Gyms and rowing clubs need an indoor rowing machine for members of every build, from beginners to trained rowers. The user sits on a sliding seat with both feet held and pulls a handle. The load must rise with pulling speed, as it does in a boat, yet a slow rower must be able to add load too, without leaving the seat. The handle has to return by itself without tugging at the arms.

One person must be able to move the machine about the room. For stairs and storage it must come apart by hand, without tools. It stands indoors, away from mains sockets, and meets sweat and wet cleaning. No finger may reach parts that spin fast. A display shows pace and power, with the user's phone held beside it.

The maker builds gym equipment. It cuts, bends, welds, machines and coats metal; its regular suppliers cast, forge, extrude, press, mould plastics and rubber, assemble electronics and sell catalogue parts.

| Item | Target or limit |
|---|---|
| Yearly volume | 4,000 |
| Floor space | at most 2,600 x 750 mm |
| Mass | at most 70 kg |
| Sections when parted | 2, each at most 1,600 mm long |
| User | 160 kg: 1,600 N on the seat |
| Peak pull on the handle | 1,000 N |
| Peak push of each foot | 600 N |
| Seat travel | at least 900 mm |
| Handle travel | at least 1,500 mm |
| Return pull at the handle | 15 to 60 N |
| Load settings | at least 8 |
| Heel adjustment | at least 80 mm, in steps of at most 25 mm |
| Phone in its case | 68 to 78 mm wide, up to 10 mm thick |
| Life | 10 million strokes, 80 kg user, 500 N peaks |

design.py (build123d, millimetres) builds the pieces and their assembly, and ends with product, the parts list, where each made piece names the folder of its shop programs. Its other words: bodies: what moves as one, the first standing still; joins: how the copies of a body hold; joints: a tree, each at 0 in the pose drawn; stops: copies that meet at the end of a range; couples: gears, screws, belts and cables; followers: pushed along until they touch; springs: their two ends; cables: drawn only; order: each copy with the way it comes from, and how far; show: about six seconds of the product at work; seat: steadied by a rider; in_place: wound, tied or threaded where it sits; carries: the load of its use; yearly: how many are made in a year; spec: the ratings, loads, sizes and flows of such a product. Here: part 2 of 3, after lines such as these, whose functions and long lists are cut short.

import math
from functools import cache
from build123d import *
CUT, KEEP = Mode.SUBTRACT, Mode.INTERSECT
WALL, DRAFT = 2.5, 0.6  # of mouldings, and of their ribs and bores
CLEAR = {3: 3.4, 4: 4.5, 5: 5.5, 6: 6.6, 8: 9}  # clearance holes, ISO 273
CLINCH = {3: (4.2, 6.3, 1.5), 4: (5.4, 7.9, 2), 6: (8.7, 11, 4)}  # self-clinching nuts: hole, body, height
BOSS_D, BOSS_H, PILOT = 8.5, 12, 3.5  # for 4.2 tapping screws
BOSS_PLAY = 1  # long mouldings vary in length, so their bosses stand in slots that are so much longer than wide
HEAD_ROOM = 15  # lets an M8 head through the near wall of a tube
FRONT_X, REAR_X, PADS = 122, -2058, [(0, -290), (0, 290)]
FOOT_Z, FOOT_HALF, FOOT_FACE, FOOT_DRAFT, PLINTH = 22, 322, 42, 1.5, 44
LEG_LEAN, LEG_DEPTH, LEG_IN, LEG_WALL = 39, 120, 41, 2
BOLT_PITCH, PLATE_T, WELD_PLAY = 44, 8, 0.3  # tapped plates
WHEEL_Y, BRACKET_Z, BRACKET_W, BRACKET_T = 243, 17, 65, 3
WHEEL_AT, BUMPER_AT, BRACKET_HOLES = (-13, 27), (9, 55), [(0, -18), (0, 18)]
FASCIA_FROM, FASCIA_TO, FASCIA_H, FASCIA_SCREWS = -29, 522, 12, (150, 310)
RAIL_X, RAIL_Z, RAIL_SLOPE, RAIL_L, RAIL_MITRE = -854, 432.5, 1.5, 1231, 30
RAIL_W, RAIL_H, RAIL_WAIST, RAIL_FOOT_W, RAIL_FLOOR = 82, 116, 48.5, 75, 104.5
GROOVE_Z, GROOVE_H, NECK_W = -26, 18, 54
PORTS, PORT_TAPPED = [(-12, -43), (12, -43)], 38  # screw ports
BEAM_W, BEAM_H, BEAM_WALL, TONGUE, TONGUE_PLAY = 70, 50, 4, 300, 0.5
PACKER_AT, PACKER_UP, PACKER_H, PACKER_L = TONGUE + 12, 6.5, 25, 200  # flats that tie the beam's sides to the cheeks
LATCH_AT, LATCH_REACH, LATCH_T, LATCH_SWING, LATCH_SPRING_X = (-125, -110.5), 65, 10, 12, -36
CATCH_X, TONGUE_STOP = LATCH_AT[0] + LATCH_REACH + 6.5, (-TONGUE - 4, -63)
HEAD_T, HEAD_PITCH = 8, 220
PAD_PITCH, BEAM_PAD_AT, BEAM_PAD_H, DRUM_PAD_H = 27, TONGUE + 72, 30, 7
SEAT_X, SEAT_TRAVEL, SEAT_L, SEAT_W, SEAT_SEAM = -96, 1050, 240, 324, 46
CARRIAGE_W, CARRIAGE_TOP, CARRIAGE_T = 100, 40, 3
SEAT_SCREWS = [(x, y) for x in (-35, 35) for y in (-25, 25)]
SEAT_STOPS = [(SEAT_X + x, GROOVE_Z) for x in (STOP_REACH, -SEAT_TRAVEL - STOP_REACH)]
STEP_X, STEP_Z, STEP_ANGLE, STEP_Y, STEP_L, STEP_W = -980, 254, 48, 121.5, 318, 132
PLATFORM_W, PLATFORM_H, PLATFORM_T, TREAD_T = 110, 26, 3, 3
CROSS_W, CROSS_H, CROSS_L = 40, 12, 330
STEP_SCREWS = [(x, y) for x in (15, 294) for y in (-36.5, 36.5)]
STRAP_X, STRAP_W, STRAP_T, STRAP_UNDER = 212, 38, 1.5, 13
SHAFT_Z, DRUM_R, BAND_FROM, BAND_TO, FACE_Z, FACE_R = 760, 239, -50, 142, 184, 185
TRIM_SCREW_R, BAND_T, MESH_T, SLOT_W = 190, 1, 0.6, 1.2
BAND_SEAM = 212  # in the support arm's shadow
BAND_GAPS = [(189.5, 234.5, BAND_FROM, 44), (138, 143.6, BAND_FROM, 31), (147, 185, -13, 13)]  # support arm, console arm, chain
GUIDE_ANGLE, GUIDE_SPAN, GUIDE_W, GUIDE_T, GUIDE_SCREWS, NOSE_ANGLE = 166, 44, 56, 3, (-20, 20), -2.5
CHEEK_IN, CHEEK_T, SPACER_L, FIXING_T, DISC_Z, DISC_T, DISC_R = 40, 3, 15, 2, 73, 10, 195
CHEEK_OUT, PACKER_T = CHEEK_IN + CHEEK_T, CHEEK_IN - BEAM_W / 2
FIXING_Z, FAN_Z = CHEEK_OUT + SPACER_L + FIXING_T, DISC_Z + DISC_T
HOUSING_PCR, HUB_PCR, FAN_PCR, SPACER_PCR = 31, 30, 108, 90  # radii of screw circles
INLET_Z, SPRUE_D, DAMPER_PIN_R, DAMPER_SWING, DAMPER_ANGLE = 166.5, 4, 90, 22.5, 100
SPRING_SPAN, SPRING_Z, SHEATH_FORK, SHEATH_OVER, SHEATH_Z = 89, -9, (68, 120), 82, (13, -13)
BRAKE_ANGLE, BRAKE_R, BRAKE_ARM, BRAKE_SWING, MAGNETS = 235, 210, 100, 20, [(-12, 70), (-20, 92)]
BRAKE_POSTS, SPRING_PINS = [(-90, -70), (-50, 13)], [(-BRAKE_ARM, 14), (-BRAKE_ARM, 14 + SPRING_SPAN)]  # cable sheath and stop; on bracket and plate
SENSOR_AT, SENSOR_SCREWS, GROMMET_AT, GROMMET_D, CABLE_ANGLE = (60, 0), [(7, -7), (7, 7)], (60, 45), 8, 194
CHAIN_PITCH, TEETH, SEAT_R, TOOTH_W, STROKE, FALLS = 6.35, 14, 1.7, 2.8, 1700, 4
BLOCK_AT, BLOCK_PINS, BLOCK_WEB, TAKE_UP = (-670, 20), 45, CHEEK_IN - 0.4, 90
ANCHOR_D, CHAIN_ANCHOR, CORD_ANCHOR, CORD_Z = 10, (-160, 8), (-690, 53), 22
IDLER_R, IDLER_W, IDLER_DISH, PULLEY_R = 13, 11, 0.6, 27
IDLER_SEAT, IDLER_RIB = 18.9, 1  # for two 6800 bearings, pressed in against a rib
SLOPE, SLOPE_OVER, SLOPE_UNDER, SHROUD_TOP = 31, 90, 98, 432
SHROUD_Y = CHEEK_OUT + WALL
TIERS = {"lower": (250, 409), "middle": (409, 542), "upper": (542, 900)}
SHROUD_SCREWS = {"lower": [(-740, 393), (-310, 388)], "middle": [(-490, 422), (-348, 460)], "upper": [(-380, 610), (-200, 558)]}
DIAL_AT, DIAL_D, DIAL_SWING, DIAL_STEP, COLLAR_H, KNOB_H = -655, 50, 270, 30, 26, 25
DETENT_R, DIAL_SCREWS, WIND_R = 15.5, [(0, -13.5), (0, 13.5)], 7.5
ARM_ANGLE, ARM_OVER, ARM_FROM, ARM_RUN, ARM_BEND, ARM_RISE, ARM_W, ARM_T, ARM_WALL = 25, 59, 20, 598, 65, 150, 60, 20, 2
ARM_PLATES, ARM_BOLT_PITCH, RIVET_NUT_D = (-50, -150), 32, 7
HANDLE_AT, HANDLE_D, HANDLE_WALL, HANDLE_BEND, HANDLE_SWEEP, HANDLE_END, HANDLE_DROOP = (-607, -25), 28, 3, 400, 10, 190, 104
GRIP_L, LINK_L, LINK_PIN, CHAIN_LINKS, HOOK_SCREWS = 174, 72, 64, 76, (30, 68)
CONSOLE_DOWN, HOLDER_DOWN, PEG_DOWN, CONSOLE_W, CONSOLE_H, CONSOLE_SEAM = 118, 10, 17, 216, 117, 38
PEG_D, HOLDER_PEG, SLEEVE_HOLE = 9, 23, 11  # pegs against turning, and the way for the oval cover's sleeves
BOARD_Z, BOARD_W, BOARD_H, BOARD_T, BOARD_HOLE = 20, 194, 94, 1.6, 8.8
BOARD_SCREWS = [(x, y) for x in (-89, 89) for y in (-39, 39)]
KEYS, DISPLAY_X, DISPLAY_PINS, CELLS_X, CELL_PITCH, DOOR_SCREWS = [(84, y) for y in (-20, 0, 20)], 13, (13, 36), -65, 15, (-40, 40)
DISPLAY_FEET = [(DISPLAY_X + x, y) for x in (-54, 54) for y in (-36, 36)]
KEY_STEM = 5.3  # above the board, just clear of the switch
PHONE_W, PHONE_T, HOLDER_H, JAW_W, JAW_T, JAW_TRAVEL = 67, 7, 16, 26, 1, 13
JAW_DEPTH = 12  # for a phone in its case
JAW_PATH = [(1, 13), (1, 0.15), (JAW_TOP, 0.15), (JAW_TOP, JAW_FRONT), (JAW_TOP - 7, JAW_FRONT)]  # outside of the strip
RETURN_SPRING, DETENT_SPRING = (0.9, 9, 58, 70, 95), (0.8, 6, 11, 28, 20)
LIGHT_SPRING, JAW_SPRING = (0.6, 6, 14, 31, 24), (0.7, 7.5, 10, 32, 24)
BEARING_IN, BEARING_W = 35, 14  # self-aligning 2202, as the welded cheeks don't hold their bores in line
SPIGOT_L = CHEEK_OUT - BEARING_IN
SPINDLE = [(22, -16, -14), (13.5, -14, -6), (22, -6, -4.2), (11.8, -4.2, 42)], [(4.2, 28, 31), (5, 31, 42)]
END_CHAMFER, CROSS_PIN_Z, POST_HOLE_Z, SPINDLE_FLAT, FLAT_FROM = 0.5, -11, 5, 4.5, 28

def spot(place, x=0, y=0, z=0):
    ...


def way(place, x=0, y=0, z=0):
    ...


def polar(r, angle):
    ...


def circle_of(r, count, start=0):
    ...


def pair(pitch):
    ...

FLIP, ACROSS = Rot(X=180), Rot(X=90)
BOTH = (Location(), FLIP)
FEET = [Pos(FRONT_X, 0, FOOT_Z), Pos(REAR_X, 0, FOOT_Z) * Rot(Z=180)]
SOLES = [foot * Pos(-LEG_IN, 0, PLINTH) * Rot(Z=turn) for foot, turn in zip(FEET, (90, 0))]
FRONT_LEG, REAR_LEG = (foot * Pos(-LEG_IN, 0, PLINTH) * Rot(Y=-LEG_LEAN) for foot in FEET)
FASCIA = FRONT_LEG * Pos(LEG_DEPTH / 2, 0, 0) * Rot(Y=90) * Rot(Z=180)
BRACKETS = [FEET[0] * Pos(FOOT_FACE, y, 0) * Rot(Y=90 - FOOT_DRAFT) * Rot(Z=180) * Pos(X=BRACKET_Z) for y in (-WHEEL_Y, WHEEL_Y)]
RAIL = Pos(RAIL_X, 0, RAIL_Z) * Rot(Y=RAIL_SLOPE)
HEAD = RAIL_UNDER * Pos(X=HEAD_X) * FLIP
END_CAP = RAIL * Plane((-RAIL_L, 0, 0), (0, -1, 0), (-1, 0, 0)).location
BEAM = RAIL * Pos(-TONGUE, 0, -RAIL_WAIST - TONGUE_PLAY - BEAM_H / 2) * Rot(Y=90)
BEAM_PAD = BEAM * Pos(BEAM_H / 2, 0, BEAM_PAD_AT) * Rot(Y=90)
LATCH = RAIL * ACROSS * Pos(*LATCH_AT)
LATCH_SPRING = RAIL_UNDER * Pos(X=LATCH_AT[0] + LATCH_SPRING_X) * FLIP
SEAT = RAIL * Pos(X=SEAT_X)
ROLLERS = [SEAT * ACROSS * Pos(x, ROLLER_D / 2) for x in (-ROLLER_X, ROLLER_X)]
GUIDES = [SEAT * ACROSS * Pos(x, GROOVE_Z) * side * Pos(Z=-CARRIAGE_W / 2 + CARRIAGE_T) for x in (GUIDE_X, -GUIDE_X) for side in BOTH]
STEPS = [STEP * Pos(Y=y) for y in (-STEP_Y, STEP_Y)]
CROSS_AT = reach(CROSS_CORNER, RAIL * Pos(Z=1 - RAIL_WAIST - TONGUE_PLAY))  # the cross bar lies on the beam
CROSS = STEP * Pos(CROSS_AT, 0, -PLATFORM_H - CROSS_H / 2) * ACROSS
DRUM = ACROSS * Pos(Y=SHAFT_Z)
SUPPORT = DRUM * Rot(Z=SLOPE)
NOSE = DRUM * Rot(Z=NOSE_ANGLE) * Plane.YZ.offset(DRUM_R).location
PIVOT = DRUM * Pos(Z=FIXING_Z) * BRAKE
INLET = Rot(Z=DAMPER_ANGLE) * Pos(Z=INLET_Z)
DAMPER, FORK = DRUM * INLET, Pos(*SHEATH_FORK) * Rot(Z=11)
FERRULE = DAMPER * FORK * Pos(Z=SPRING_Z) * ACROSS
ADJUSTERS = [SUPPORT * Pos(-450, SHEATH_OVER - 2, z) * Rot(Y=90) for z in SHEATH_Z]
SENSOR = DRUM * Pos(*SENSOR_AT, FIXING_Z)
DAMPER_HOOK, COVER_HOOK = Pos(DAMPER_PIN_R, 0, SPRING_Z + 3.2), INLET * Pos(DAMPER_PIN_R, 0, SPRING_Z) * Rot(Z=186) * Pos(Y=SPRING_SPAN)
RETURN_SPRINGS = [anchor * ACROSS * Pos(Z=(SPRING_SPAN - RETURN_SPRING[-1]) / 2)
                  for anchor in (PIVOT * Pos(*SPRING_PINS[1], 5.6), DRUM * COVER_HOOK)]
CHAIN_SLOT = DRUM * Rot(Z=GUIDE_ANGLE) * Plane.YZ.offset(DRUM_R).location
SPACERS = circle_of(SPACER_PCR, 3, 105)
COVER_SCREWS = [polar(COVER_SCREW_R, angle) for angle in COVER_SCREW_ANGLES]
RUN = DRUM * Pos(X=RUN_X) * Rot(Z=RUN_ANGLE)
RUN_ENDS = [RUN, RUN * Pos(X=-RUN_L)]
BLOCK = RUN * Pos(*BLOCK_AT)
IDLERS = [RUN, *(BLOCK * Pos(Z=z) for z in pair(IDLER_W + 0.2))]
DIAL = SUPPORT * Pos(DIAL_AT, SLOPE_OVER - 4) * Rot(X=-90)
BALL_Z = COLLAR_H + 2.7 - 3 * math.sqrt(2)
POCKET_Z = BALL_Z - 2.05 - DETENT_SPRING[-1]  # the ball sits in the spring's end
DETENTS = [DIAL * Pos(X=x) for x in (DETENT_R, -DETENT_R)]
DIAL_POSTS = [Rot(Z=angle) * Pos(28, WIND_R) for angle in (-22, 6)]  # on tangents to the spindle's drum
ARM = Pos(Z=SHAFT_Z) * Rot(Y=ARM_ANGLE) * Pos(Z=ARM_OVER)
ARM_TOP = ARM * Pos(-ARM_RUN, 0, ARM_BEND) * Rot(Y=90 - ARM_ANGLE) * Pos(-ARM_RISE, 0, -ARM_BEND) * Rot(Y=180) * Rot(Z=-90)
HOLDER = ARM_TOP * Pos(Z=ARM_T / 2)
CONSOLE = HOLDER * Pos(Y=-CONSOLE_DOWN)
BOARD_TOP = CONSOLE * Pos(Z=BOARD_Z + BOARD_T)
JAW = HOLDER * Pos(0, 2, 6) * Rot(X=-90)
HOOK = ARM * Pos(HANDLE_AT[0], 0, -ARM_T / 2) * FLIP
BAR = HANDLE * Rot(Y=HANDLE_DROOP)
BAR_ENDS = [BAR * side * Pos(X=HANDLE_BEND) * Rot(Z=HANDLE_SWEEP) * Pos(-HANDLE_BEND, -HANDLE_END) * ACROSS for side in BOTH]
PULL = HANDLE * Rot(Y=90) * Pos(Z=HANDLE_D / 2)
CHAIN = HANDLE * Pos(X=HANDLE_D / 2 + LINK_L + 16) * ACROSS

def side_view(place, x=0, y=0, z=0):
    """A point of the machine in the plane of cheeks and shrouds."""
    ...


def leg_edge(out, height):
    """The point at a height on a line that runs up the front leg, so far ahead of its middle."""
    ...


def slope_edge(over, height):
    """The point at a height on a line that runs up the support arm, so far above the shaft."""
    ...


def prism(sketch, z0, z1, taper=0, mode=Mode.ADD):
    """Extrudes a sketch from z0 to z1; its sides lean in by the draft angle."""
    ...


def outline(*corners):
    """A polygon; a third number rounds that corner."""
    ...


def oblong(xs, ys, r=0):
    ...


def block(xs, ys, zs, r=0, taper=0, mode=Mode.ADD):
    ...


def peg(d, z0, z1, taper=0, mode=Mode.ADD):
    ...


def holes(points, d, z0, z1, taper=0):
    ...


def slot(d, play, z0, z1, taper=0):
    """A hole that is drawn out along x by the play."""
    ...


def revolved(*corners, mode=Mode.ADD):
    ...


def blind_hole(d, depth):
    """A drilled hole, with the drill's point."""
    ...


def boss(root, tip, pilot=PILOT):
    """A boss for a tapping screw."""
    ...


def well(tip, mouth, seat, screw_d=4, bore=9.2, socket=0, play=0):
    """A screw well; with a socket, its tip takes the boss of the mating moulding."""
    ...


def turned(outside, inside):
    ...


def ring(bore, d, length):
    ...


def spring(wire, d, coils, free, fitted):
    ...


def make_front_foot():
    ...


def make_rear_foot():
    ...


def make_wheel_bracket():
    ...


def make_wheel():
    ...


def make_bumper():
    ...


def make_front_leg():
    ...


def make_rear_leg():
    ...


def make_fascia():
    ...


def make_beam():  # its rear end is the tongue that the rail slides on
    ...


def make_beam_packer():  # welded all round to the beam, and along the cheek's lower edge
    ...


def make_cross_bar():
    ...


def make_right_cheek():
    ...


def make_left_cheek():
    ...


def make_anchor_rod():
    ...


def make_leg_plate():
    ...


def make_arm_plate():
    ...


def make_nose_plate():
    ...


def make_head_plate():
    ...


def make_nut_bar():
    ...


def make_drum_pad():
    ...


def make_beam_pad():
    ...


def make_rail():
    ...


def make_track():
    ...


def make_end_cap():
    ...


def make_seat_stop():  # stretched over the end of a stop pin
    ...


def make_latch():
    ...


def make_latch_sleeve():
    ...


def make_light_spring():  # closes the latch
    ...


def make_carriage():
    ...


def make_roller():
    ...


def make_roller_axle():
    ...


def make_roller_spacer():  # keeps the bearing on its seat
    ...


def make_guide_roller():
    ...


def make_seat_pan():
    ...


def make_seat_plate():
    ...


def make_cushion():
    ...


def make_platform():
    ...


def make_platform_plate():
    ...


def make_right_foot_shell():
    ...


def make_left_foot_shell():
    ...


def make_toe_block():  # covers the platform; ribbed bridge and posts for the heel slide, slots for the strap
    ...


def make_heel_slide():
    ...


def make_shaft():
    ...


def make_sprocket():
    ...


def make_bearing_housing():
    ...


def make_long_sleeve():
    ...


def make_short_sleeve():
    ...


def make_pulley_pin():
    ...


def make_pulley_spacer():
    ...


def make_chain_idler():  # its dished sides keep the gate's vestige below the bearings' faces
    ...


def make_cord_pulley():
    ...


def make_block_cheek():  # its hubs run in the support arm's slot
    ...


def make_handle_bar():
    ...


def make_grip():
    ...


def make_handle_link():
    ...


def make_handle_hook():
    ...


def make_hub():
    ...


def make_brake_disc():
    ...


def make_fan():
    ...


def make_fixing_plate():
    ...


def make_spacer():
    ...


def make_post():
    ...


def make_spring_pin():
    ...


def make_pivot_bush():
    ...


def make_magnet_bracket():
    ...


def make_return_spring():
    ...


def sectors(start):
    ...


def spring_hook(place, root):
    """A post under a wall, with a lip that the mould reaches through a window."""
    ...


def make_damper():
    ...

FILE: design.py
def make_dial_plate():
    with BuildPart() as p:
        block((-28, 37), pair(2 * CHEEK_IN), (-4, 0), 1)
        peg(12.2, -4, 0, mode=CUT)
        holes(DIAL_SCREWS, 4, -4, 0)
        holes(DIAL_POSTS, 6.1, -4, 0)
    return p.part

def make_dial_spindle():
    with BuildPart() as p:
        add(turned(*SPINDLE))
        with PolarLocations(0, 2):
            block((SPINDLE_FLAT, 10), pair(20), (FLAT_FROM, 50), mode=CUT)
        holes([Pos(Z=-10) * ACROSS], 3.2, -12, 12)
    return p.part


def make_detent_spring():
    return spring(*DETENT_SPRING)


# Dial
def make_dial_collar():
    with BuildPart() as p:
        peg(DIAL_D, 0, COLLAR_H, 1)
        block((-DIAL_D, 0.8 - DIAL_D / 2), pair(2), (12, COLLAR_H), taper=-1, mode=CUT)  # index mark
        peg(DIAL_D - 2 * WALL, 0, COLLAR_H - WALL, 1, CUT)
        peg(17, 0, COLLAR_H, -DRAFT)
        with Locations(*DIAL_SCREWS):
            well(0, COLLAR_H, 4)
        with PolarLocations(DETENT_R, 2):  # pockets of the detents
            peg(9.4, 0, COLLAR_H, -DRAFT)
            peg(6.15, POCKET_Z, COLLAR_H, -DRAFT, CUT)
        peg(12, COLLAR_H, 0, -DRAFT, CUT)
        for side in (-1, 1):  # end stops
            with Locations(Rot(Z=side * (180 - DIAL_SWING / 2))):
                prism(outline(*[(x, -side * y) for x, y in ((17.4, 1.2), (22.3, 1.2), (20.5, 9), (15.8, 9))]), COLLAR_H, COLLAR_H + 3)
    return p.part


def make_dial_knob():
    with BuildPart() as p:
        peg(DIAL_D + 1, 0, KNOB_H, 1)
        fillet(p.edges().group_by(Axis.Z)[-1], 3)
        peg(DIAL_D + 1 - 2 * WALL, 0, KNOB_H - WALL, 1, CUT)
        peg(2 * DETENT_R + 2.4, 0, KNOB_H - WALL, -DRAFT)  # notched ring, stop rib and hub
        peg(2 * DETENT_R - 2.4, 0, KNOB_H - WALL, DRAFT, CUT)
        with PolarLocations(DETENT_R, 360 // DIAL_STEP):
            Box(5, 2.5 * math.sqrt(2), 2.5 * math.sqrt(2), rotation=(45, 0, 0), mode=CUT)
        with Locations(Rot(Z=180 - DIAL_SWING / 2)):
            block((DETENT_R, 23.5), pair(2.3), (0, KNOB_H - WALL), taper=-DRAFT)
        peg(17, 0, KNOB_H - WALL, -DRAFT)
        with BuildSketch() as socket:
            Circle(5.95)
            Rectangle(2 * SPINDLE_FLAT + 0.1, 20, mode=KEEP)
        prism(socket.sketch, 15.8, 0, -DRAFT, CUT)
        peg(12.6, 0, 2.5, mode=CUT)
        peg(CLEAR[5], 0, KNOB_H, mode=CUT)
        peg(11, 19, KNOB_H, -1, CUT)
        with PolarLocations(0, DIAL_SWING // DIAL_STEP + 1, 180, -DIAL_SWING, endpoint=True):
            block((16, 21), pair(1), (KNOB_H - 0.4, KNOB_H), mode=CUT)
    return p.part


# Drum
@cache
def mesh_rib():
    with BuildPart() as p:
        block((3, 178), pair(1.5), (FACE_Z - INLET_Z, 1.5), taper=-DRAFT)
        split(bisect_by=Plane(Pos(140, 0, 1.5) * Rot(Y=-21)))
    return p.part


@cache
def fan_cover_moulding():
    r, z = DRUM_R, FACE_Z
    skin = [(r, BAND_TO), (r - 0.3, BAND_TO + 9, 12), (198, z), (178, z), (140, INLET_Z + 3), (0, INLET_Z + 3)]
    with BuildPart() as p:
        revolved(*skin, (0, INLET_Z), (140.6, INLET_Z), (178.6, z - 3), (197, z - 3),
                 (r - 4.2, BAND_TO + 8.2, 9), (r - 4, BAND_TO - 5), (r - 2.5, BAND_TO - 5), (r - 2.35, BAND_TO))
        with BuildPart():
            with Locations(*COVER_SCREWS):
                peg(13, FIXING_Z, z, -1)
            revolved(*skin, (0, 0), (r, 0), mode=KEEP)
        holes(COVER_SCREWS, 9, FIXING_Z + 3, z, -1)
        holes(COVER_SCREWS, CLEAR[4], FIXING_Z, FIXING_Z + 3)
        with PolarLocations(TRIM_SCREW_R, 4, 45):  # sockets for the trim ring, which their radial slots keep centred
            peg(13.5, z - BOSS_H - 3, z - 1, -DRAFT)
            slot(BOSS_D + 0.4, BOSS_PLAY, z - BOSS_H, z, -DRAFT)
            slot(CLEAR[4], BOSS_PLAY, z - BOSS_H - 3, z)
        with Locations(INLET):  # inlet, ribs under the mesh, the damper's pivot and a fork for its cable
            prism(sectors(2 * DAMPER_SWING), 0, 3, mode=CUT)
            with PolarLocations(0, 8, DAMPER_SWING):
                add(mesh_rib())
            peg(10, -3.4, 0)
            peg(9, 3, z - INLET_Z, 2)
            peg(PILOT, -3.4, 13, DRAFT, CUT)
            with Locations(FORK):
                block(pair(14), pair(3.5), (0.5, -14), taper=DRAFT)
                block(pair(4.2), pair(10), (SPRING_Z + 2.1, -14), taper=-1, mode=CUT)
        spring_hook(COVER_HOOK, 10)
    return p.part


def make_fan_cover():
    with BuildPart() as p:
        add(fan_cover_moulding())
        with Locations(Pos(Z=FACE_Z) * FLIP):  # takes off the sprue, so that the mesh lies flat
            blind_hole(SPRUE_D + 1, 1)
    return p.part


def make_trim_ring():
    with BuildPart() as p:
        revolved((FACE_R + 0.4, 0), (197.2, 0), (197.1, 4, 1.5), (182, 4), (181, 3), (180.9, MESH_T), (FACE_R + 0.4, MESH_T))
        with PolarLocations(TRIM_SCREW_R, 4, 45):
            boss(0, -BOSS_H)
    return p.part


def make_face_mesh():
    slots = []
    for x in range(-172, 173, 4):
        top = math.sqrt((FACE_R - 6) ** 2 - x**2)
        ends = [(max(y, -top), min(y + 57, top)) for y in range(-208 if x % 8 else -178, 180, 60)]
        slots += [oblong((x - SLOT_W / 2, x + SLOT_W / 2), ys) for ys in ends if ys[1] - ys[0] > 4]
    with BuildPart() as p:
        with BuildSketch():
            Circle(FACE_R)
            add(slots, mode=CUT)
        extrude(amount=MESH_T)
    return p.part


def rolled(r, t, angles, zs, openings, screws):
    """A sheet rolled to the inside radius r, with openings (angle, angle, z, z) and screw holes (angle, z, d)."""
    def sector(r0, r1, a0, a1, z0, z1):
        return Solid.revolve(Rot(Z=a0) * (Plane.XZ * oblong((r0, r1), (z0, z1))).face(), a1 - a0, Axis.Z)
    with BuildPart() as p:
        add(sector(r, r + t, *angles, *zs))
        add([sector(r - 1, r + t + 1, *opening) for opening in openings], mode=CUT)
        for angle, z, d in screws:
            holes([Rot(Z=angle) * Pos(r, 0, z) * Rot(Y=90)], d, -1, t + 1)
    return p.part


def band_layout():
    width = math.degrees(SLOT_W / DRUM_R)
    slots = [(a, a + width, z, z + 57) for z in (-43, 17, 77) for a in range(-120, 134) if z > 0 or abs(a - NOSE_ANGLE) > 6]
    screws = [(NOSE_ANGLE + math.degrees(y / DRUM_R), 0, 5.5) for y in pair(PAD_PITCH)] + [(GUIDE_ANGLE, z, 2.6) for z in GUIDE_SCREWS]
    return DRUM_R - BAND_T, BAND_T, (BAND_SEAM - 359.9, BAND_SEAM), (BAND_FROM, BAND_TO), BAND_GAPS + slots, screws


def make_band():
    return rolled(*band_layout())


def chain_guide_layout():
    first, last = (GUIDE_ANGLE + a for a in pair(GUIDE_SPAN))
    screws = [(GUIDE_ANGLE, z, 4) for z in GUIDE_SCREWS]
    return DRUM_R, GUIDE_T, (first, last), pair(GUIDE_W), [(first + 3.5, last - 3.5, -9, 9)], screws


def make_chain_guide():
    return rolled(*chain_guide_layout())


def make_back_cover():
    r, z = DRUM_R, BAND_FROM
    with BuildPart() as p:
        revolved((r, z), (r - 0.1, z - 2.5), (r - 16, z - 14, 5), (36, z - 14), (22, z - 22), (0, z - 22),
                 (0, z - 19), (21.2, z - 19), (35.2, z - 11), (r - 17, z - 11, 3),
                 (r - 4.1, z - 1.8), (r - 4, z + 4), (r - 2.5, z + 4), (r - 2.35, z))
        with Locations(*SPACERS):
            well(-CHEEK_OUT, z - 14, -CHEEK_OUT - 3, 6, 19)
    return p.part

# Shrouds
@cache
def shroud_hull(inset):
    front, back, depth = LEG_DEPTH / 2 + FASCIA_H, -LEG_DEPTH / 2 - 4, SHROUD_Y - inset
    with BuildSketch() as s:
        add(outline((RAIL_X + 2, 313, 6), leg_edge(back, 308), leg_edge(back, 285),
                    leg_edge(front, 285), leg_edge(front, 519), side_view(SUPPORT, -150, -SLOPE_UNDER),
                    side_view(SUPPORT, -150, SLOPE_OVER), (*slope_edge(SLOPE_OVER, SHROUD_TOP), 120), (RAIL_X + 2, SHROUD_TOP, 6)))
        if inset:
            offset(amount=-inset, kind=Kind.INTERSECTION)
    with BuildPart() as belly:
        prism(outline((RAIL_X, 280), leg_edge(back + inset, 280), leg_edge(back + inset, 380), (RAIL_X, 380)), 0, 60, -1)
        split(bisect_by=Plane(Pos(0, 366, depth) * Rot(X=6)))
    with BuildPart() as p:
        prism(s.sketch, 0, depth, 0.7)
        if not inset:
            fillet(p.edges().group_by(Axis.Z)[-1], 2)
        add(belly.part, mode=CUT)
    return p.part


def shroud_blank(tier):
    low, high = TIERS[tier]
    with BuildPart() as p:
        add(shroud_hull(0))
        block((-900, 200), (low + 0.4, high - 0.4), (SHROUD_Y, 0), taper=DRAFT, mode=KEEP)
        holes([(0, SHAFT_Z)], 2 * DRUM_R + 1, SHROUD_Y, 0, -DRAFT)
    return p.part


def shroud(tier, near):
    inside = SHROUD_Y - WALL
    with BuildPart() as p:
        add(shroud_blank(tier))
        add(shroud_hull(WALL), mode=CUT)
        prism(outline(*[side_view(FRONT_LEG, x, 0, z)
                        for x, z in ((-61.5, 100), (90, 100), (90, FASCIA_TO + 1.5), (-61.5, FASCIA_TO + 1.5))]), 0, inside, 0.7, CUT)
        with Locations(ACROSS.inverse() * RAIL * ACROSS):  # openings for the tongue, the pad, the cross bar and the dial
            block((-10, 20), (-RAIL_WAIST - BEAM_H - 2, 1.5 - RAIL_WAIST), (0, BEAM_W / 2 + 0.5), taper=1, mode=CUT)
            block([BEAM_PAD_AT - TONGUE + x for x in pair(58)], (-130, -105), (0, 16), taper=1, mode=CUT)
        with Locations(ACROSS.inverse() * CROSS):
            block(pair(CROSS_W + 6), pair(CROSS_H + 6), (inside - 1, 50), 6, mode=CUT)
        holes([ACROSS.inverse() * DIAL], DIAL_D + 1, -5, 10)
        with Locations(*SHROUD_SCREWS[tier]):
            if near:
                boss(inside, inside - BOSS_H)
            else:
                well(-CHEEK_IN, SHROUD_Y, BOSS_H + 3 - inside, socket=BOSS_H - CHEEK_T, play=BOSS_PLAY)
    return p.part if near else mirror(p.part, Plane.XY)


def make_lower_right_shroud():
    return shroud("lower", True)


def make_middle_right_shroud():
    return shroud("middle", True)


def make_upper_right_shroud():
    return shroud("upper", True)


def make_lower_left_shroud():
    return shroud("lower", False)


def make_middle_left_shroud():
    return shroud("middle", False)


def make_upper_left_shroud():
    return shroud("upper", False)


# Console arm, console and phone holder
def arm_holes():
    """(place on a broad face, diameter, depth)"""
    rear = ARM.inverse() * HOLDER
    return ([(Pos(x, y, ARM_T / 2), d, depth) for x in ARM_PLATES
             for y in pair(ARM_BOLT_PITCH) for d, depth in ((CLEAR[8], ARM_T), (HEAD_ROOM, 3))]
            + [(rear * Pos(Y=-down), CLEAR[5], 3) for down in (HOLDER_DOWN, CONSOLE_DOWN)]
            + [(rear * Pos(0, -down, -ARM_T) * FLIP, SLEEVE_HOLE, 3) for down in (HOLDER_DOWN, CONSOLE_DOWN)]
            + [(rear * Pos(Y=-down), PEG_D + 0.2, 3) for down in (HOLDER_PEG, CONSOLE_DOWN + PEG_DOWN)]
            + [(ARM.inverse() * HOOK * Pos(X=x), RIVET_NUT_D, 3) for x in HOOK_SCREWS])


def make_console_arm():
    with BuildLine(Plane.XZ) as path:
        run = Line((-ARM_FROM, 0), (-ARM_RUN, 0))
        bend = CenterArc((-ARM_RUN, ARM_BEND), ARM_BEND, 270, ARM_ANGLE - 90)
        Line(bend @ 1, bend @ 1 + (bend % 1) * ARM_RISE)
    with BuildPart() as p:
        with BuildSketch(Plane.YZ.offset(-ARM_FROM)):
            RectangleRounded(ARM_W, ARM_T, 2 * ARM_WALL)
            offset(amount=-ARM_WALL, mode=CUT)
        sweep(path=path.wire())
        for place, d, depth in arm_holes():
            holes([place], d, 0, -depth)
    return p.part


def make_arm_cap():
    with BuildPart() as p:
        block(pair(ARM_W + 2), pair(ARM_T), (0, 40), taper=DRAFT)
        Cylinder(ARM_W / 2, ARM_W, rotation=(90, 0, 0), mode=KEEP)
        fillet(p.edges() - p.edges().group_by(Axis.Z)[0], 4)
        block(pair(ARM_W - 4.3), pair(ARM_T - 4.3), (0, -18), ARM_WALL, DRAFT)  # plug, pinned by the oval cover's sleeve
        holes([Pos(Z=-HOLDER_DOWN) * ACROSS], SLEEVE_HOLE, *pair(ARM_T))
        with BuildPart(mode=CUT):
            block(pair(ARM_W - 9), pair(ARM_T - 8.5), (-20, 40), 1, DRAFT)
            with BuildSketch(Plane.XZ):
                SlotCenterPoint((0, -20), (0, 0), ARM_W - 6)
            extrude(amount=ARM_T, both=True, mode=KEEP)
    return p.part


def make_oval_cover():
    with BuildPart() as p:
        with BuildSketch() as s:
            SlotCenterPoint((0, -CONSOLE_DOWN / 2 - 1), (0, -2), 41)
        prism(s.sketch, 0, -4, 2)
        fillet(p.edges().group_by(Axis.Z)[0], 1.5)
        with Locations(*[Pos(0, -down, -4) * FLIP for down in (HOLDER_DOWN, CONSOLE_DOWN)]):
            peg(SLEEVE_HOLE - 0.4, -4, ARM_WALL - ARM_T - 4, DRAFT)  # sleeves that bear on the arm's far wall
            peg(CLEAR[5], -3, -4 - ARM_T, -DRAFT, CUT)
            CounterSinkHole(CLEAR[5] / 2, 5.6, counter_sink_angle=90)
    return p.part


def console_hull(inset):
    levels = ((12 + inset, 176, 92, 8), (22 + inset / 2, CONSOLE_W - 1, CONSOLE_H - 1, 12.5), (CONSOLE_SEAM, CONSOLE_W, CONSOLE_H, 13))
    with BuildPart() as p:
        loft([Pos(Z=z) * oblong(pair(w - 2 * inset), pair(h - 2 * inset), r - inset) for z, w, h, r in levels], ruled=True)
        peg(44 - 2 * inset, inset, 16, -3)
    return p.part


def make_console_back():
    with BuildPart() as p:
        add(console_hull(0))
        with BuildPart(mode=CUT):
            add(console_hull(WALL))
            holes(BOARD_SCREWS, BOSS_D + 2.5, BOARD_Z, 0, -DRAFT)
        with Locations(*BOARD_SCREWS):  # spigots through the board
            peg(BOSS_D, BOARD_Z, BOARD_Z + 9, DRAFT)
            peg(PILOT, BOARD_Z + 9, BOARD_Z - 2.5, DRAFT, CUT)
        with Locations((0, -PEG_DOWN)):  # hollow peg for the sensor's wires
            peg(PEG_D, 0, -3)
            peg(3.8, -3, WALL, mode=CUT)
        peg(CLEAR[5], 0, WALL, mode=CUT)
    return p.part


def make_console_bezel():
    board = BOARD_Z + BOARD_T - CONSOLE_SEAM
    with BuildPart() as p:
        block(pair(CONSOLE_W), pair(CONSOLE_H), (0, 4), 13, 2)
        fillet(p.edges().group_by(Axis.Z)[-1], 1.5)
        block(pair(CONSOLE_W - 2 * WALL), pair(CONSOLE_H - 2 * WALL), (0, 4 - WALL), 10.5, mode=CUT)
        block([DISPLAY_X + x for x in pair(104)], pair(66), (0, 4), 2, mode=CUT)
        block([CELLS_X + x for x in pair(32)], pair(60), (0, 4), 2, mode=CUT)
        holes(KEYS, 12.5, 0, 4)
        with Locations(*BOARD_SCREWS):
            well(board, 4, board + 10.4, socket=7.4)
        with Locations(*[(CELLS_X, y) for y in DOOR_SCREWS]):
            peg(BOSS_D, 2, -8, DRAFT)
            peg(PILOT, 4, -8, DRAFT, CUT)
    return p.part


def make_cell_door():
    with BuildPart() as p:
        block(pair(37), pair(94), (0, 2), 4)
        holes([(0, y) for y in DOOR_SCREWS], CLEAR[4], 0, 2)
    return p.part


def make_key():  # stands over a tactile switch
    with BuildPart() as p:
        revolved((7.2, 0), (8.8, 0), (8, 17.9), (6, 17.9), (5.8, 22.5, 1), (0, 22.5),
                 (0, KEY_STEM), (2, KEY_STEM), (2.3, 16.5), (6.6, 16.5))
    return p.part


def make_board():
    with BuildPart() as p:
        block(pair(BOARD_W), pair(BOARD_H), (0, BOARD_T))
        holes(BOARD_SCREWS, BOARD_HOLE, 0, BOARD_T)
        holes(DISPLAY_FEET, CLEAR[3], 0, BOARD_T)
        holes([(x, -PEG_DOWN) for x in pair(3.6)], 1.5, 0, BOARD_T)  # strain relief for the sensor's wires
        holes([(CELLS_X + x, 0) for x in pair(CELL_PITCH)], 3.3, 0, BOARD_T)  # for the holder of two IEC LR6 cells
    return p.part


def holder_window():
    with BuildPart() as p:
        block(pair(JAW_W + 4), (-PHONE_W / 2, 5 - PHONE_W / 2), (HOLDER_H + JAW_DEPTH, 0), taper=-1)
    return p.part


def holder_hull(inset):
    with BuildPart() as p:
        block(pair(62 - 2 * inset), (inset - 44, 31 - inset), (0, HOLDER_H - inset), 26 - inset, 2)
    return p.part


def make_phone_holder():
    lip = -PHONE_W / 2
    with BuildPart() as p:
        add(holder_hull(0))
        add(holder_hull(WALL), mode=CUT)
        block(pair(JAW_W), (lip - 3, lip + 4), (HOLDER_H, HOLDER_H + JAW_DEPTH + WALL), 1, 1)
        add(holder_window(), mode=CUT)
        for x in pair(JAW_W + 2.6):  # guides, stops, spring seat and peg
            block((x - 1, x + 1), (2, 22), (0, HOLDER_H - 1), taper=-DRAFT)
        for x in pair(10):
            block((x - 1, x + 1), (2 + JAW_TRAVEL + 0.15, 29), (1.3, HOLDER_H - 1), taper=-DRAFT)
        block(pair(10), (26.1, 29), (1.3, HOLDER_H - 1), taper=-DRAFT)
        block(pair(JAW_W + 0.6), (20, 40), (0, 1.3), mode=CUT)
        with Locations((0, -HOLDER_DOWN)):
            peg(18, 0, HOLDER_H, -DRAFT)
            peg(13.5, WALL, HOLDER_H, -DRAFT, CUT)
            peg(CLEAR[5], 0, WALL, mode=CUT)
        with Locations(Pos(0, -HOLDER_PEG) * Rot(Z=90)):
            block((0, 5), pair(6), (0, HOLDER_H - 1), taper=-DRAFT)
            peg(PEG_D - 0.1, -3, HOLDER_H - 1, -DRAFT)
            peg(5, -3, HOLDER_H - WALL, DRAFT, CUT)
    return p.part


def make_phone_jaw():
    with BuildPart() as p:
        with BuildSketch(Plane.YZ):
            with BuildLine():
                FilletPolyline(JAW_PATH, radius=2 * JAW_T)
                offset(amount=JAW_T, side=Side.LEFT)
            make_face()
        extrude(amount=JAW_W / 2, both=True)
    return p.part


def make_jaw_spring():
    return spring(*JAW_SPRING)


# Bought parts
@cache
def screw(d, length):
    with BuildPart() as p:
        revolved((0, -length), (d / 2, -length), (d / 2, 0), (0.875 * d, 0), (0.8 * d, 0.22 * d), (0.35 * d, 0.55 * d), (0, 0.55 * d))
    return p.part


@cache
def tapping(length, d=4.2):
    with BuildPart() as p:
        revolved((0, -length), (0.1 * d, -length), (d / 2, 0.8 * d - length), (d / 2, 0),
                 (0.95 * d, 0), (0.95 * d, 0.83 * d, 1.5), (0, 0.83 * d))
    return p.part


def countersunk(d, length):
    with BuildPart() as p:
        revolved((0, -length), (d / 2, -length), (d / 2, -0.62 * d), (1.12 * d, 0), (0, 0))
    return p.part


def nut(d, flats, height):
    with BuildPart() as p:
        with BuildSketch():
            RegularPolygon(flats / 2, 6, major_radius=False)
            Circle(d / 2, mode=CUT)
        extrude(amount=height)
    return p.part


@cache
def clinch_nut(d):
    hole, body, height = CLINCH[d]
    with BuildPart() as p:
        add([ring(d, body, height), ring(d, hole, -0.9)])
    return p.part


def make_rivet_nut():  # as set
    with BuildPart() as p:
        add([ring(5, 10, -1), ring(5, RIVET_NUT_D, 9), Pos(Z=ARM_WALL) * ring(5, 9.5, 1.5)])
    return p.part


def aligning_ring(race_d, mode):  # the race is a sphere; balls, cage and seals are drawn with the inner ring
    with BuildPart() as p:
        add(ring(15, 35, BEARING_W))
        with Locations((0, 0, BEARING_W / 2)):
            Sphere(race_d / 2, mode=mode)
    return p.part


def make_grommet():  # its tapered lip is pushed through the hole
    with BuildPart() as p:
        revolved((2, -3), (GROMMET_D / 2 - 0.5, -3), (5, 0), (GROMMET_D / 2, 0), (GROMMET_D / 2, CHEEK_T),
                 (5.5, CHEEK_T), (5.5, CHEEK_T + 3), (2, CHEEK_T + 3))
    return p.part


def make_strap():  # runs through the platform's flanges
    half, neck, under = STEP_W / 2, PLATFORM_W / 2 + STRAP_T + 0.2, -STRAP_UNDER - STRAP_T
    side = [(neck, under, 2), (neck, TREAD_T + 0.1, 0.5), (half + 1.7, TREAD_T + 0.1, 2), (half + 1.7, 22, 16)]
    with BuildPart() as p:
        with BuildSketch(Plane.YZ):
            add(outline(*side, *[(-y, z, r) for y, z, r in reversed(side)]))
            offset(amount=-STRAP_T, mode=CUT)
        extrude(amount=STRAP_W / 2, both=True)
        with Locations(Pos(0, 1 - half, 14) * Rot(X=55)):  # buckle
            block(pair(STRAP_W + 8), pair(20), (-1, 6), 3)
            with GridLocations(1, 9, 1, 2):
                block(pair(STRAP_W), pair(5), (3, 6), 1, mode=CUT)
    return p.part


def make_swivel():
    with BuildPart() as p:
        add(turned([(8, LINK_L - 16, LINK_L), (12, LINK_L, LINK_L + 20)], []))
        block(pair(20), pair(5), (LINK_L + 10, LINK_L + 20), mode=CUT)
        holes([Pos(Z=LINK_PIN) * Rot(Y=90)], 4.2, -10, 10)
        with Locations(Pos(Z=LINK_L + 16) * ACROSS):
            peg(2.3, -4, 4)
    return p.part


def make_chain():  # links are drawn from the swivel to the sprocket
    with BuildSketch() as link:
        SlotCenterPoint((CHAIN_PITCH / 2, 0), (0, 0), 5.6)
    with BuildPart() as p:
        with Locations(*[(i * CHAIN_PITCH, 0, side * (2.75 if i % 2 else 2)) for i in range(CHAIN_LINKS) for side in (-1, 1)]):
            prism(link.sketch, *pair(0.75))
        with Locations(*[(i * CHAIN_PITCH, 0) for i in range(1, CHAIN_LINKS + 1)]):
            peg(3.3, *pair(7.6))
        peg(2.4, -4, 4, mode=CUT)
    return p.part


def make_sensor():
    with BuildPart() as p:
        block((-4, 4), pair(23), (0, 6), 1)
        block((0, 10), pair(23), (0, 3), 1)
        holes(SENSOR_SCREWS, CLEAR[3], 0, 3)
    return p.part


def make_display():
    with BuildPart() as p:
        block([DISPLAY_X + x for x in pair(116)], pair(80), (11, 17.9))
        with Locations(DISPLAY_PINS):
            block(pair(10), pair(2.5), (0, 11))
        with Locations(*DISPLAY_FEET):
            peg(6, 0, 11)
            peg(3, -3, 0)
    return p.part


def make_phone():
    with BuildPart() as p:
        block(pair(140), pair(PHONE_W), (0, PHONE_T), 7)
        fillet(p.edges().filter_by(Plane.XY), 2)
        holes([(60, -21)], 8, 0, 0.6)
    return p.part


if __name__ == "__main__":
    def at(place, points, z, piece):
        return [place * Pos(x, y, z) * piece for x, y in points]

    def row(pitch):
        return [(x, 0) for x in pair(pitch)]

    SIDES = [DRUM * side * Pos(Z=CHEEK_OUT) for side in BOTH]
    INSIDES = (CHEEK_IN, FLIP), (-CHEEK_IN, Location())
    BEARINGS = [side * Pos(Z=-SPIGOT_L) for side in SIDES]
    MOUNTS = [(0, -down) for down in (HOLDER_DOWN, CONSOLE_DOWN)]
    assembly = Compound(children=[
        FEET[0] * make_front_foot(),  # Front foot
        FEET[1] * make_rear_foot(),  # Rear foot
        *[s for f in FEET for s in at(f, PADS, -FOOT_Z, turned([(45, 0, 15), (10, 15, 40)], []))],  # Floor pad
        *[b * make_wheel_bracket() for b in BRACKETS],  # Wheel bracket
        *[s for b in BRACKETS for s in at(b, BRACKET_HOLES, BRACKET_T, screw(5, 12))],  # Bracket screw
        *[b * ACROSS * Pos(*WHEEL_AT) * make_wheel() for b in BRACKETS],  # Wheel
        *[b * ACROSS * Pos(*BUMPER_AT) * make_bumper() for b in BRACKETS],  # Bumper
        *[s for b in BRACKETS for s in at(b * ACROSS, (WHEEL_AT, BUMPER_AT), -BRACKET_W / 2, ring(0, 6, BRACKET_W))],  # Wheel pin
        FRONT_LEG * make_front_leg(),  # Front leg
        REAR_LEG * make_rear_leg(),  # Rear leg
        *[sole * make_leg_plate() for sole in SOLES],  # Leg plate
        *[s for sole in SOLES for s in at(sole * FLIP, row(BOLT_PITCH), 5.5, screw(8, 16))],  # Foot bolt
        FASCIA * make_fascia(),  # Fascia
        *at(FASCIA * FLIP, [(x, 0) for x in FASCIA_SCREWS], LEG_WALL, tapping(9.5, 3.5)),  # Fascia screw
        BEAM * make_beam(),  # Beam
        *at(BEAM, [(-PACKER_UP, y) for y in pair(BEAM_W + PACKER_T)], PACKER_AT, make_beam_packer()),  # Beam packer
        CROSS * Pos(Z=-CROSS_L / 2) * make_cross_bar(),  # Cross bar
        ACROSS * Pos(Z=CHEEK_IN) * make_right_cheek(),  # Right cheek
        ACROSS * Pos(Z=-CHEEK_OUT) * make_left_cheek(),  # Left cheek
        *[s for z, side in INSIDES for s in at(DRUM, circle_of(HOUSING_PCR, 3), z, side * clinch_nut(6))],  # Housing nut
        *[s for z, side in INSIDES for s in at(DRUM, SPACERS, z, side * clinch_nut(6))],  # Cheek nut
        *at(RUN, (CHAIN_ANCHOR, CORD_ANCHOR), 1 - CHEEK_OUT, make_anchor_rod()),  # Anchor rod
        *[ARM * Pos(x, 0, -ARM_T / 2 - PLATE_T) * Rot(Z=90) * make_arm_plate() for x in ARM_PLATES],  # Arm plate
        NOSE * Pos(Z=-6) * make_nose_plate(),  # Nose plate
        NOSE * make_drum_pad(),  # Drum pad
        BEAM_PAD * make_beam_pad(),  # Beam pad
        *[s for pad in (NOSE, BEAM_PAD) for s in at(pad, row(PAD_PITCH), 3, screw(4, 10))],  # Pad screw
        RAIL * make_rail(),  # Rail
        RAIL * make_track(),  # Track

        END_CAP * make_end_cap(),  # End cap
        *at(END_CAP, PORTS, -19, screw(4, 16)),  # End cap screw
        *at(RAIL * ACROSS, [*SEAT_STOPS, TONGUE_STOP], -40, ring(0, 8, 80)),  # Stop pin
        *[RAIL * ACROSS * Pos(*stop) * side * Pos(Z=NECK_W / 2) * make_seat_stop() for stop in SEAT_STOPS for side in BOTH],  # Seat stop
        HEAD * make_head_plate(),  # Head plate
        HEAD * Pos(Z=-5 - PLATE_T) * make_nut_bar(),  # Nut bar
        *at(HEAD, row(HEAD_PITCH), HEAD_T, screw(8, 22)),  # Rail bolt
        LATCH * make_latch(),  # Latch
        LATCH * Pos(Z=-RAIL_FOOT_W / 2) * ring(0, 6, RAIL_FOOT_W),  # Latch pin
        *[LATCH * side * Pos(Z=LATCH_T / 2 + 0.25) * make_latch_sleeve() for side in BOTH],  # Latch sleeve
        LATCH_SPRING * make_light_spring(),  # Light spring
        SEAT * Pos(Z=CARRIAGE_TOP) * FLIP * make_carriage(),  # Carriage
        *[r * make_roller() for r in ROLLERS],  # Roller
        *[r * make_roller_axle() for r in ROLLERS],  # Roller axle
        *[r * side * Pos(Z=31) * ring(8, 12.5, 7) for r in ROLLERS for side in BOTH],  # Roller inner ring
        *[r * side * Pos(Z=31) * ring(13, 22, 7) for r in ROLLERS for side in BOTH],  # Roller outer ring
        *[r * side * Pos(Z=38) * make_roller_spacer() for r in ROLLERS for side in BOTH],  # Roller spacer
        *[r * side * Pos(Z=CARRIAGE_W / 2) * screw(5, 12) for r in ROLLERS for side in BOTH],  # Axle screw
        *[g * make_guide_roller() for g in GUIDES],  # Guide roller
        *[g * turned([(6, -11, 0), (8, 0, 12), (13, 12, 17.5)], []) for g in GUIDES],  # Guide screw
        *[g * FLIP * Pos(Z=CARRIAGE_T) * nut(6, 10, 7) for g in GUIDES],  # Guide nut
        SEAT * Pos(Z=SEAT_SEAM) * make_seat_pan(),  # Seat pan
        SEAT * Pos(Z=SEAT_SEAM) * make_seat_plate(),  # Seat plate
        *at(SEAT, SEAT_SCREWS, SEAT_SEAM, clinch_nut(6)),  # Seat nut
        SEAT * Pos(Z=SEAT_SEAM) * make_cushion(),  # Cushion
        *at(SEAT * Pos(Z=CARRIAGE_TOP) * FLIP, SEAT_SCREWS, CARRIAGE_T, screw(6, 14)),  # Seat screw
        *[s * FLIP * make_platform() for s in STEPS],  # Platform
        *[s * Pos(CROSS_AT, 0, -PLATFORM_H) * Rot(Z=90) * make_platform_plate() for s in STEPS],  # Platform plate
        *[s * FLIP * Pos(CROSS_AT, y, PLATFORM_H + CROSS_H) * screw(8, 20) for s in STEPS for y in pair(BOLT_PITCH)],  # Platform bolt
        *[s * make_toe_block() for s in STEPS],  # Toe block
        *[s * Pos(Z=TREAD_T) * make_heel_slide() for s in STEPS],  # Heel slide
        *[s * Pos(X=STRAP_X) * Rot(Z=turn) * make_strap() for s, turn in zip(STEPS, (0, 180))],  # Strap
        STEPS[0] * make_right_foot_shell(),  # Right foot shell
        STEPS[1] * make_left_foot_shell(),  # Left foot shell
        *[s for step in STEPS for s in at(step * FLIP, STEP_SCREWS, BOSS_H + 3, tapping(13))],  # Shell screw
        DRUM * make_shaft(),  # Shaft
        DRUM * make_sprocket(),  # Sprocket
        DRUM * Pos(0, 13, CROSS_PIN_Z) * ACROSS * ring(3, 5, 26),  # Sprocket pin
        DRUM * Pos(Z=-BEARING_IN) * make_short_sleeve(),  # Short sleeve
        DRUM * Pos(Z=BEARING_IN + BEARING_W) * make_long_sleeve(),  # Long sleeve
        *[b * aligning_ring(29.8, KEEP) for b in BEARINGS],  # Shaft inner ring
        *[b * aligning_ring(30, CUT) for b in BEARINGS],  # Shaft outer ring
        DRUM * Pos(Z=DISC_Z) * ring(15, 21.4, 11),  # Hub inner ring
        DRUM * Pos(Z=DISC_Z) * ring(21.9, 35, 11),  # Hub outer ring
        DRUM * Pos(Z=DISC_Z + 11) * ring(15, 22, 11),  # Clutch inner ring
        DRUM * Pos(Z=DISC_Z + 11) * ring(22.1, 35, 11),  # Clutch outer ring
        *[place * nut(12, 18, 14) for place in (SIDES[1] * Pos(Z=6), DRUM * Pos(Z=DISC_Z + 22))],  # Shaft nut
        *[side * make_bearing_housing() for side in SIDES],  # Bearing housing
        *[s for side in SIDES for s in at(side, circle_of(HOUSING_PCR, 3), 9, screw(6, 16))],  # Housing screw
        *[end * make_pulley_pin() for end in RUN_ENDS],  # Pulley pin
        *[end * Pos(Z=z) * ring(8, 16, 1) for end in RUN_ENDS for z in (38.57, -39.57)],  # Pulley clip
        *[end * Pos(Z=z) * make_cord_pulley() for end in RUN_ENDS for z in (CORD_Z, -CORD_Z)],  # Cord pulley
        *[place * make_chain_idler() for place in IDLERS],  # Chain idler
        *[place * side * Pos(Z=IDLER_RIB / 2) * ring(10, 12.9, 5) for place in IDLERS for side in BOTH],  # Idler inner ring
        *[place * side * Pos(Z=IDLER_RIB / 2) * ring(13.4, 19, 5) for place in IDLERS for side in BOTH],  # Idler outer ring
        RUN_ENDS[1] * Pos(Z=-IDLER_W / 2) * make_pulley_spacer(),  # Pulley spacer
        *[BLOCK * side * make_block_cheek() for side in BOTH],  # Block cheek
        BLOCK * Pos(-BLOCK_PINS, 0, -40) * ring(0, 10, 80),  # Block pin
        BLOCK * Pos(Z=-40) * ring(0, 10, 80),  # Idler pin
        DRUM * Pos(Z=DISC_Z) * make_hub(),  # Hub
        DRUM * Pos(Z=DISC_Z) * make_brake_disc(),  # Brake disc
        *at(DRUM, circle_of(HUB_PCR, 4), FAN_Z + 6, screw(6, 16)),  # Hub screw
        DRUM * Pos(Z=FAN_Z) * make_fan(),  # Fan
        *at(DRUM, circle_of(FAN_PCR, 5), FAN_Z + 3, screw(5, 12)),  # Fan screw
        DRUM * Pos(*SENSOR_AT, DISC_Z - 3) * ring(0, 10, 3),  # Sensor magnet
        SENSOR * make_sensor(),  # Speed sensor
        *at(SENSOR, SENSOR_SCREWS, 3, screw(3, 8)),  # Sensor screw
        *at(SENSOR, SENSOR_SCREWS, -FIXING_T, FLIP * clinch_nut(3)),  # Sensor nut
        *[DRUM * Pos(*GROMMET_AT, z - CHEEK_T) * make_grommet() for z in (FIXING_Z, CHEEK_OUT)],  # Grommet
        DRUM * Pos(Z=FIXING_Z - FIXING_T) * make_fixing_plate(),  # Fixing plate
        *at(DRUM, [*COVER_SCREWS, polar(BRAKE_R, BRAKE_ANGLE)], FIXING_Z - FIXING_T, FLIP * clinch_nut(4)),  # Plate nut
        *at(DRUM, SPACERS, CHEEK_OUT, make_spacer()),  # Spacer
        *at(DRUM, SPACERS, FIXING_Z, screw(6, 25)),  # Plate screw
        *at(PIVOT, BRAKE_POSTS, 0, make_post()),  # Post
        *[DIAL * post * Pos(Z=-4) * FLIP * Rot(Z=90) * make_post() for post in DIAL_POSTS],  # Post
        *[PIVOT * Pos(*pin, z) * make_spring_pin() for pin, z in zip(SPRING_PINS, (2, -FIXING_T))],  # Spring pin
        PIVOT * make_pivot_bush(),  # Pivot bush
        PIVOT * Pos(Z=2) * make_magnet_bracket(),  # Magnet bracket
        *at(PIVOT, MAGNETS, 5, ring(0, 20, 6)),  # Brake magnet
        *[place * ring(5.3, 30, 1.5) for place in (PIVOT * Pos(Z=5.2), DAMPER * FLIP * Pos(Z=3.4), CONSOLE * Pos(Z=WALL))],  # Wide washer
        PIVOT * Pos(Z=6.7) * screw(4, 12),  # Pivot screw
        *[place * make_return_spring() for place in RETURN_SPRINGS],  # Return spring
        DAMPER * Pos(Z=-3.2) * make_damper(),  # Damper
        DAMPER * FLIP * Pos(Z=4.9) * tapping(13),  # Damper screw
        FERRULE * turned([(7, -11, -1.7), (4, -1.7, 8)], [(5, -11, -3), (2, -3, 8)]),  # Ferrule
        FERRULE * Pos(Z=1.7) * nut(4, 7, 5),  # Ferrule nut
        *[place * turned([(9, -18, 18)], [(5, -18, 18)]) for place in ADJUSTERS],  # Cable adjuster
        DIAL * make_dial_plate(),  # Dial plate
        DIAL * make_dial_collar(),  # Dial collar
        *at(DIAL, DIAL_SCREWS, 4, screw(4, 8)),  # Collar screw
        DIAL * make_dial_spindle(),  # Dial spindle
        DIAL * Pos(Z=COLLAR_H + 0.2) * make_dial_knob(),  # Dial knob
        DIAL * Pos(Z=COLLAR_H + 19.2) * screw(5, 12),  # Knob screw
        *[place * Pos(Z=BALL_Z) * Sphere(3) for place in DETENTS],  # Detent ball
        *[place * Pos(Z=POCKET_Z) * make_detent_spring() for place in DETENTS],  # Detent spring
        DRUM * make_fan_cover(),  # Fan cover
        *at(DRUM, COVER_SCREWS, FIXING_Z + 3, screw(4, 8)),  # Cover screw
        DRUM * Pos(Z=FACE_Z) * make_face_mesh(),  # Face mesh
        DRUM * Pos(Z=FACE_Z) * make_trim_ring(),  # Trim ring
        *at(DRUM * Pos(Z=FACE_Z) * FLIP, circle_of(TRIM_SCREW_R, 4, 45), BOSS_H + 3, tapping(13)),  # Trim screw
        DRUM * make_band(),  # Band
        DRUM * make_chain_guide(),  # Chain guide
        *at(CHAIN_SLOT, [(0, y) for y in GUIDE_SCREWS], GUIDE_T, tapping(9.5, 3.5)),  # Chain guide screw
        DRUM * make_back_cover(),  # Back cover
        *at(DRUM, SPACERS, -CHEEK_OUT - 3, FLIP * ring(6.4, 18, 1.6)),  # Back washer
        *at(DRUM, SPACERS, -CHEEK_OUT - 4.6, FLIP * screw(6, 12)),  # Back screw
        ACROSS * make_lower_right_shroud(),  # Lower right shroud
        ACROSS * make_middle_right_shroud(),  # Middle right shroud
        ACROSS * make_upper_right_shroud(),  # Upper right shroud
        ACROSS * make_lower_left_shroud(),  # Lower left shroud
        ACROSS * make_middle_left_shroud(),  # Middle left shroud
        ACROSS * make_upper_left_shroud(),  # Upper left shroud
        *at(ACROSS, sum(SHROUD_SCREWS.values(), []), CHEEK_OUT - BOSS_H - 3, FLIP * tapping(13)),  # Shroud screw
        BAR * make_handle_bar(),  # Handle bar
        *[end * make_grip() for end in BAR_ENDS],  # Grip
        PULL * make_handle_link(),  # Handle link
        PULL * FLIP * Pos(Z=HANDLE_D) * screw(6, 12),  # Handle bolt
        PULL * make_swivel(),  # Swivel
        PULL * Pos(-8, 0, LINK_PIN) * Rot(Y=-90) * screw(4, 22),  # Swivel screw
        PULL * Pos(8, 0, LINK_PIN) * Rot(Y=90) * nut(4, 7, 5),  # Swivel nut
        CHAIN * make_chain(),  # Chain
        ARM * make_console_arm(),  # Console arm
        *at(ARM, [(x, y) for x in ARM_PLATES for y in pair(ARM_BOLT_PITCH)], ARM_WALL - ARM_T / 2, screw(8, 12)),  # Arm bolt
        HOOK * make_handle_hook(),  # Handle hook
        *at(HOOK, [(x, 0) for x in HOOK_SCREWS], 3.5, screw(5, 12)),  # Hook screw
        *at(HOOK, [(x, 0) for x in HOOK_SCREWS], 0, FLIP * make_rivet_nut()),  # Hook nut
        ARM_TOP * Rot(X=-90) * make_arm_cap(),  # Arm cap
        ARM_TOP * Pos(Z=-ARM_T / 2) * make_oval_cover(),  # Oval cover
        *at(ARM_TOP, MOUNTS, -ARM_T / 2 - 4, FLIP * countersunk(5, 35)),  # Mount screw
        HOLDER * Pos(*MOUNTS[0], WALL) * ring(5.3, 10, 1),  # Mount washer
        *[HOLDER * Pos(*mount, WALL + washer) * nut(5, 8, 6) for mount, washer in zip(MOUNTS, (1, 1.5))],  # Mount nut
        CONSOLE * make_console_back(),  # Console back
        CONSOLE * Pos(Z=BOARD_Z) * make_board(),  # Board
        BOARD_TOP * make_display(),  # Display
        *at(BOARD_TOP, KEYS, 0, make_key()),  # Key
        CONSOLE * Pos(Z=CONSOLE_SEAM) * make_console_bezel(),  # Console bezel
        *at(BOARD_TOP, BOARD_SCREWS, 10.4, tapping(13)),  # Bezel screw
        CONSOLE * Pos(CELLS_X, 0, CONSOLE_SEAM + 4) * make_cell_door(),  # Cell door
        *at(CONSOLE, [(CELLS_X, y) for y in DOOR_SCREWS], CONSOLE_SEAM + 6, tapping(13)),  # Door screw
        HOLDER * make_phone_holder(),  # Phone holder
        HOLDER * make_phone_jaw(),  # Phone jaw
        JAW * make_jaw_spring(),  # Jaw spring
        HOLDER * Pos(Z=HOLDER_H) * make_phone(),  # Phone
    ])


def made(material, finish, names):
    return {name: {"folder": name.lower().replace(" ", "_"), "material": material, "finish": finish} for name in names.split(", ")}


def bought(what, names, **more):
    return {name: {"bought": what, **more} for name in names.split(", ")}


def thread(d, pitch, start, end, male=True):
    return [{"male": male, "d": d, "pitch": pitch, "from": [0, 0, start], "to": [0, 0, end]}]


def copies(names):
    """The names "Rail, Pin 13" stand for Rail-1, Pin-1 and Pin-3."""
    items = [name.rsplit(" ", 1) if name[-1].isdigit() else (name, "1") for name in names.split(", ")]
    return [f"{name}-{number}" for name, numbers in items for number in numbers]


def joined(how, firsts, seconds):
    return [[a, b, how] for a in copies(firsts) for b in copies(seconds)]


def put(side, travel, *steps):
    return [{"put": [step] if step[0] == "@" else copies(step), "from": side, "travel": travel} for step in steps]


def group(name, side, travel, *steps):
    return [{"group": name, "steps": sum(steps, [])}, *put(side, travel, "@" + name)]


def joint(kind, moves, on, place, axis=(0, 0, 1), name=None, **more):
    return {"name": name or moves, "type": kind, "on": on, "moves": moves, "at": spot(place), "axis": way(place, *axis), **more}


def sprung(copy, first, second, place, size):
    return {"copy": copy, "from": [first, spot(place)], "to": [second, spot(place, z=size[-1])]}


def via(body, place, point, heading):
    return [body, spot(place, *point), way(place, *heading)]


def wrap(body, place, r, z, start, end):
    return [via(body, place * Rot(Z=start + (end - start) * i / 3), (r, 0, z), (0, math.copysign(1, end - start))) for i in range(4)]
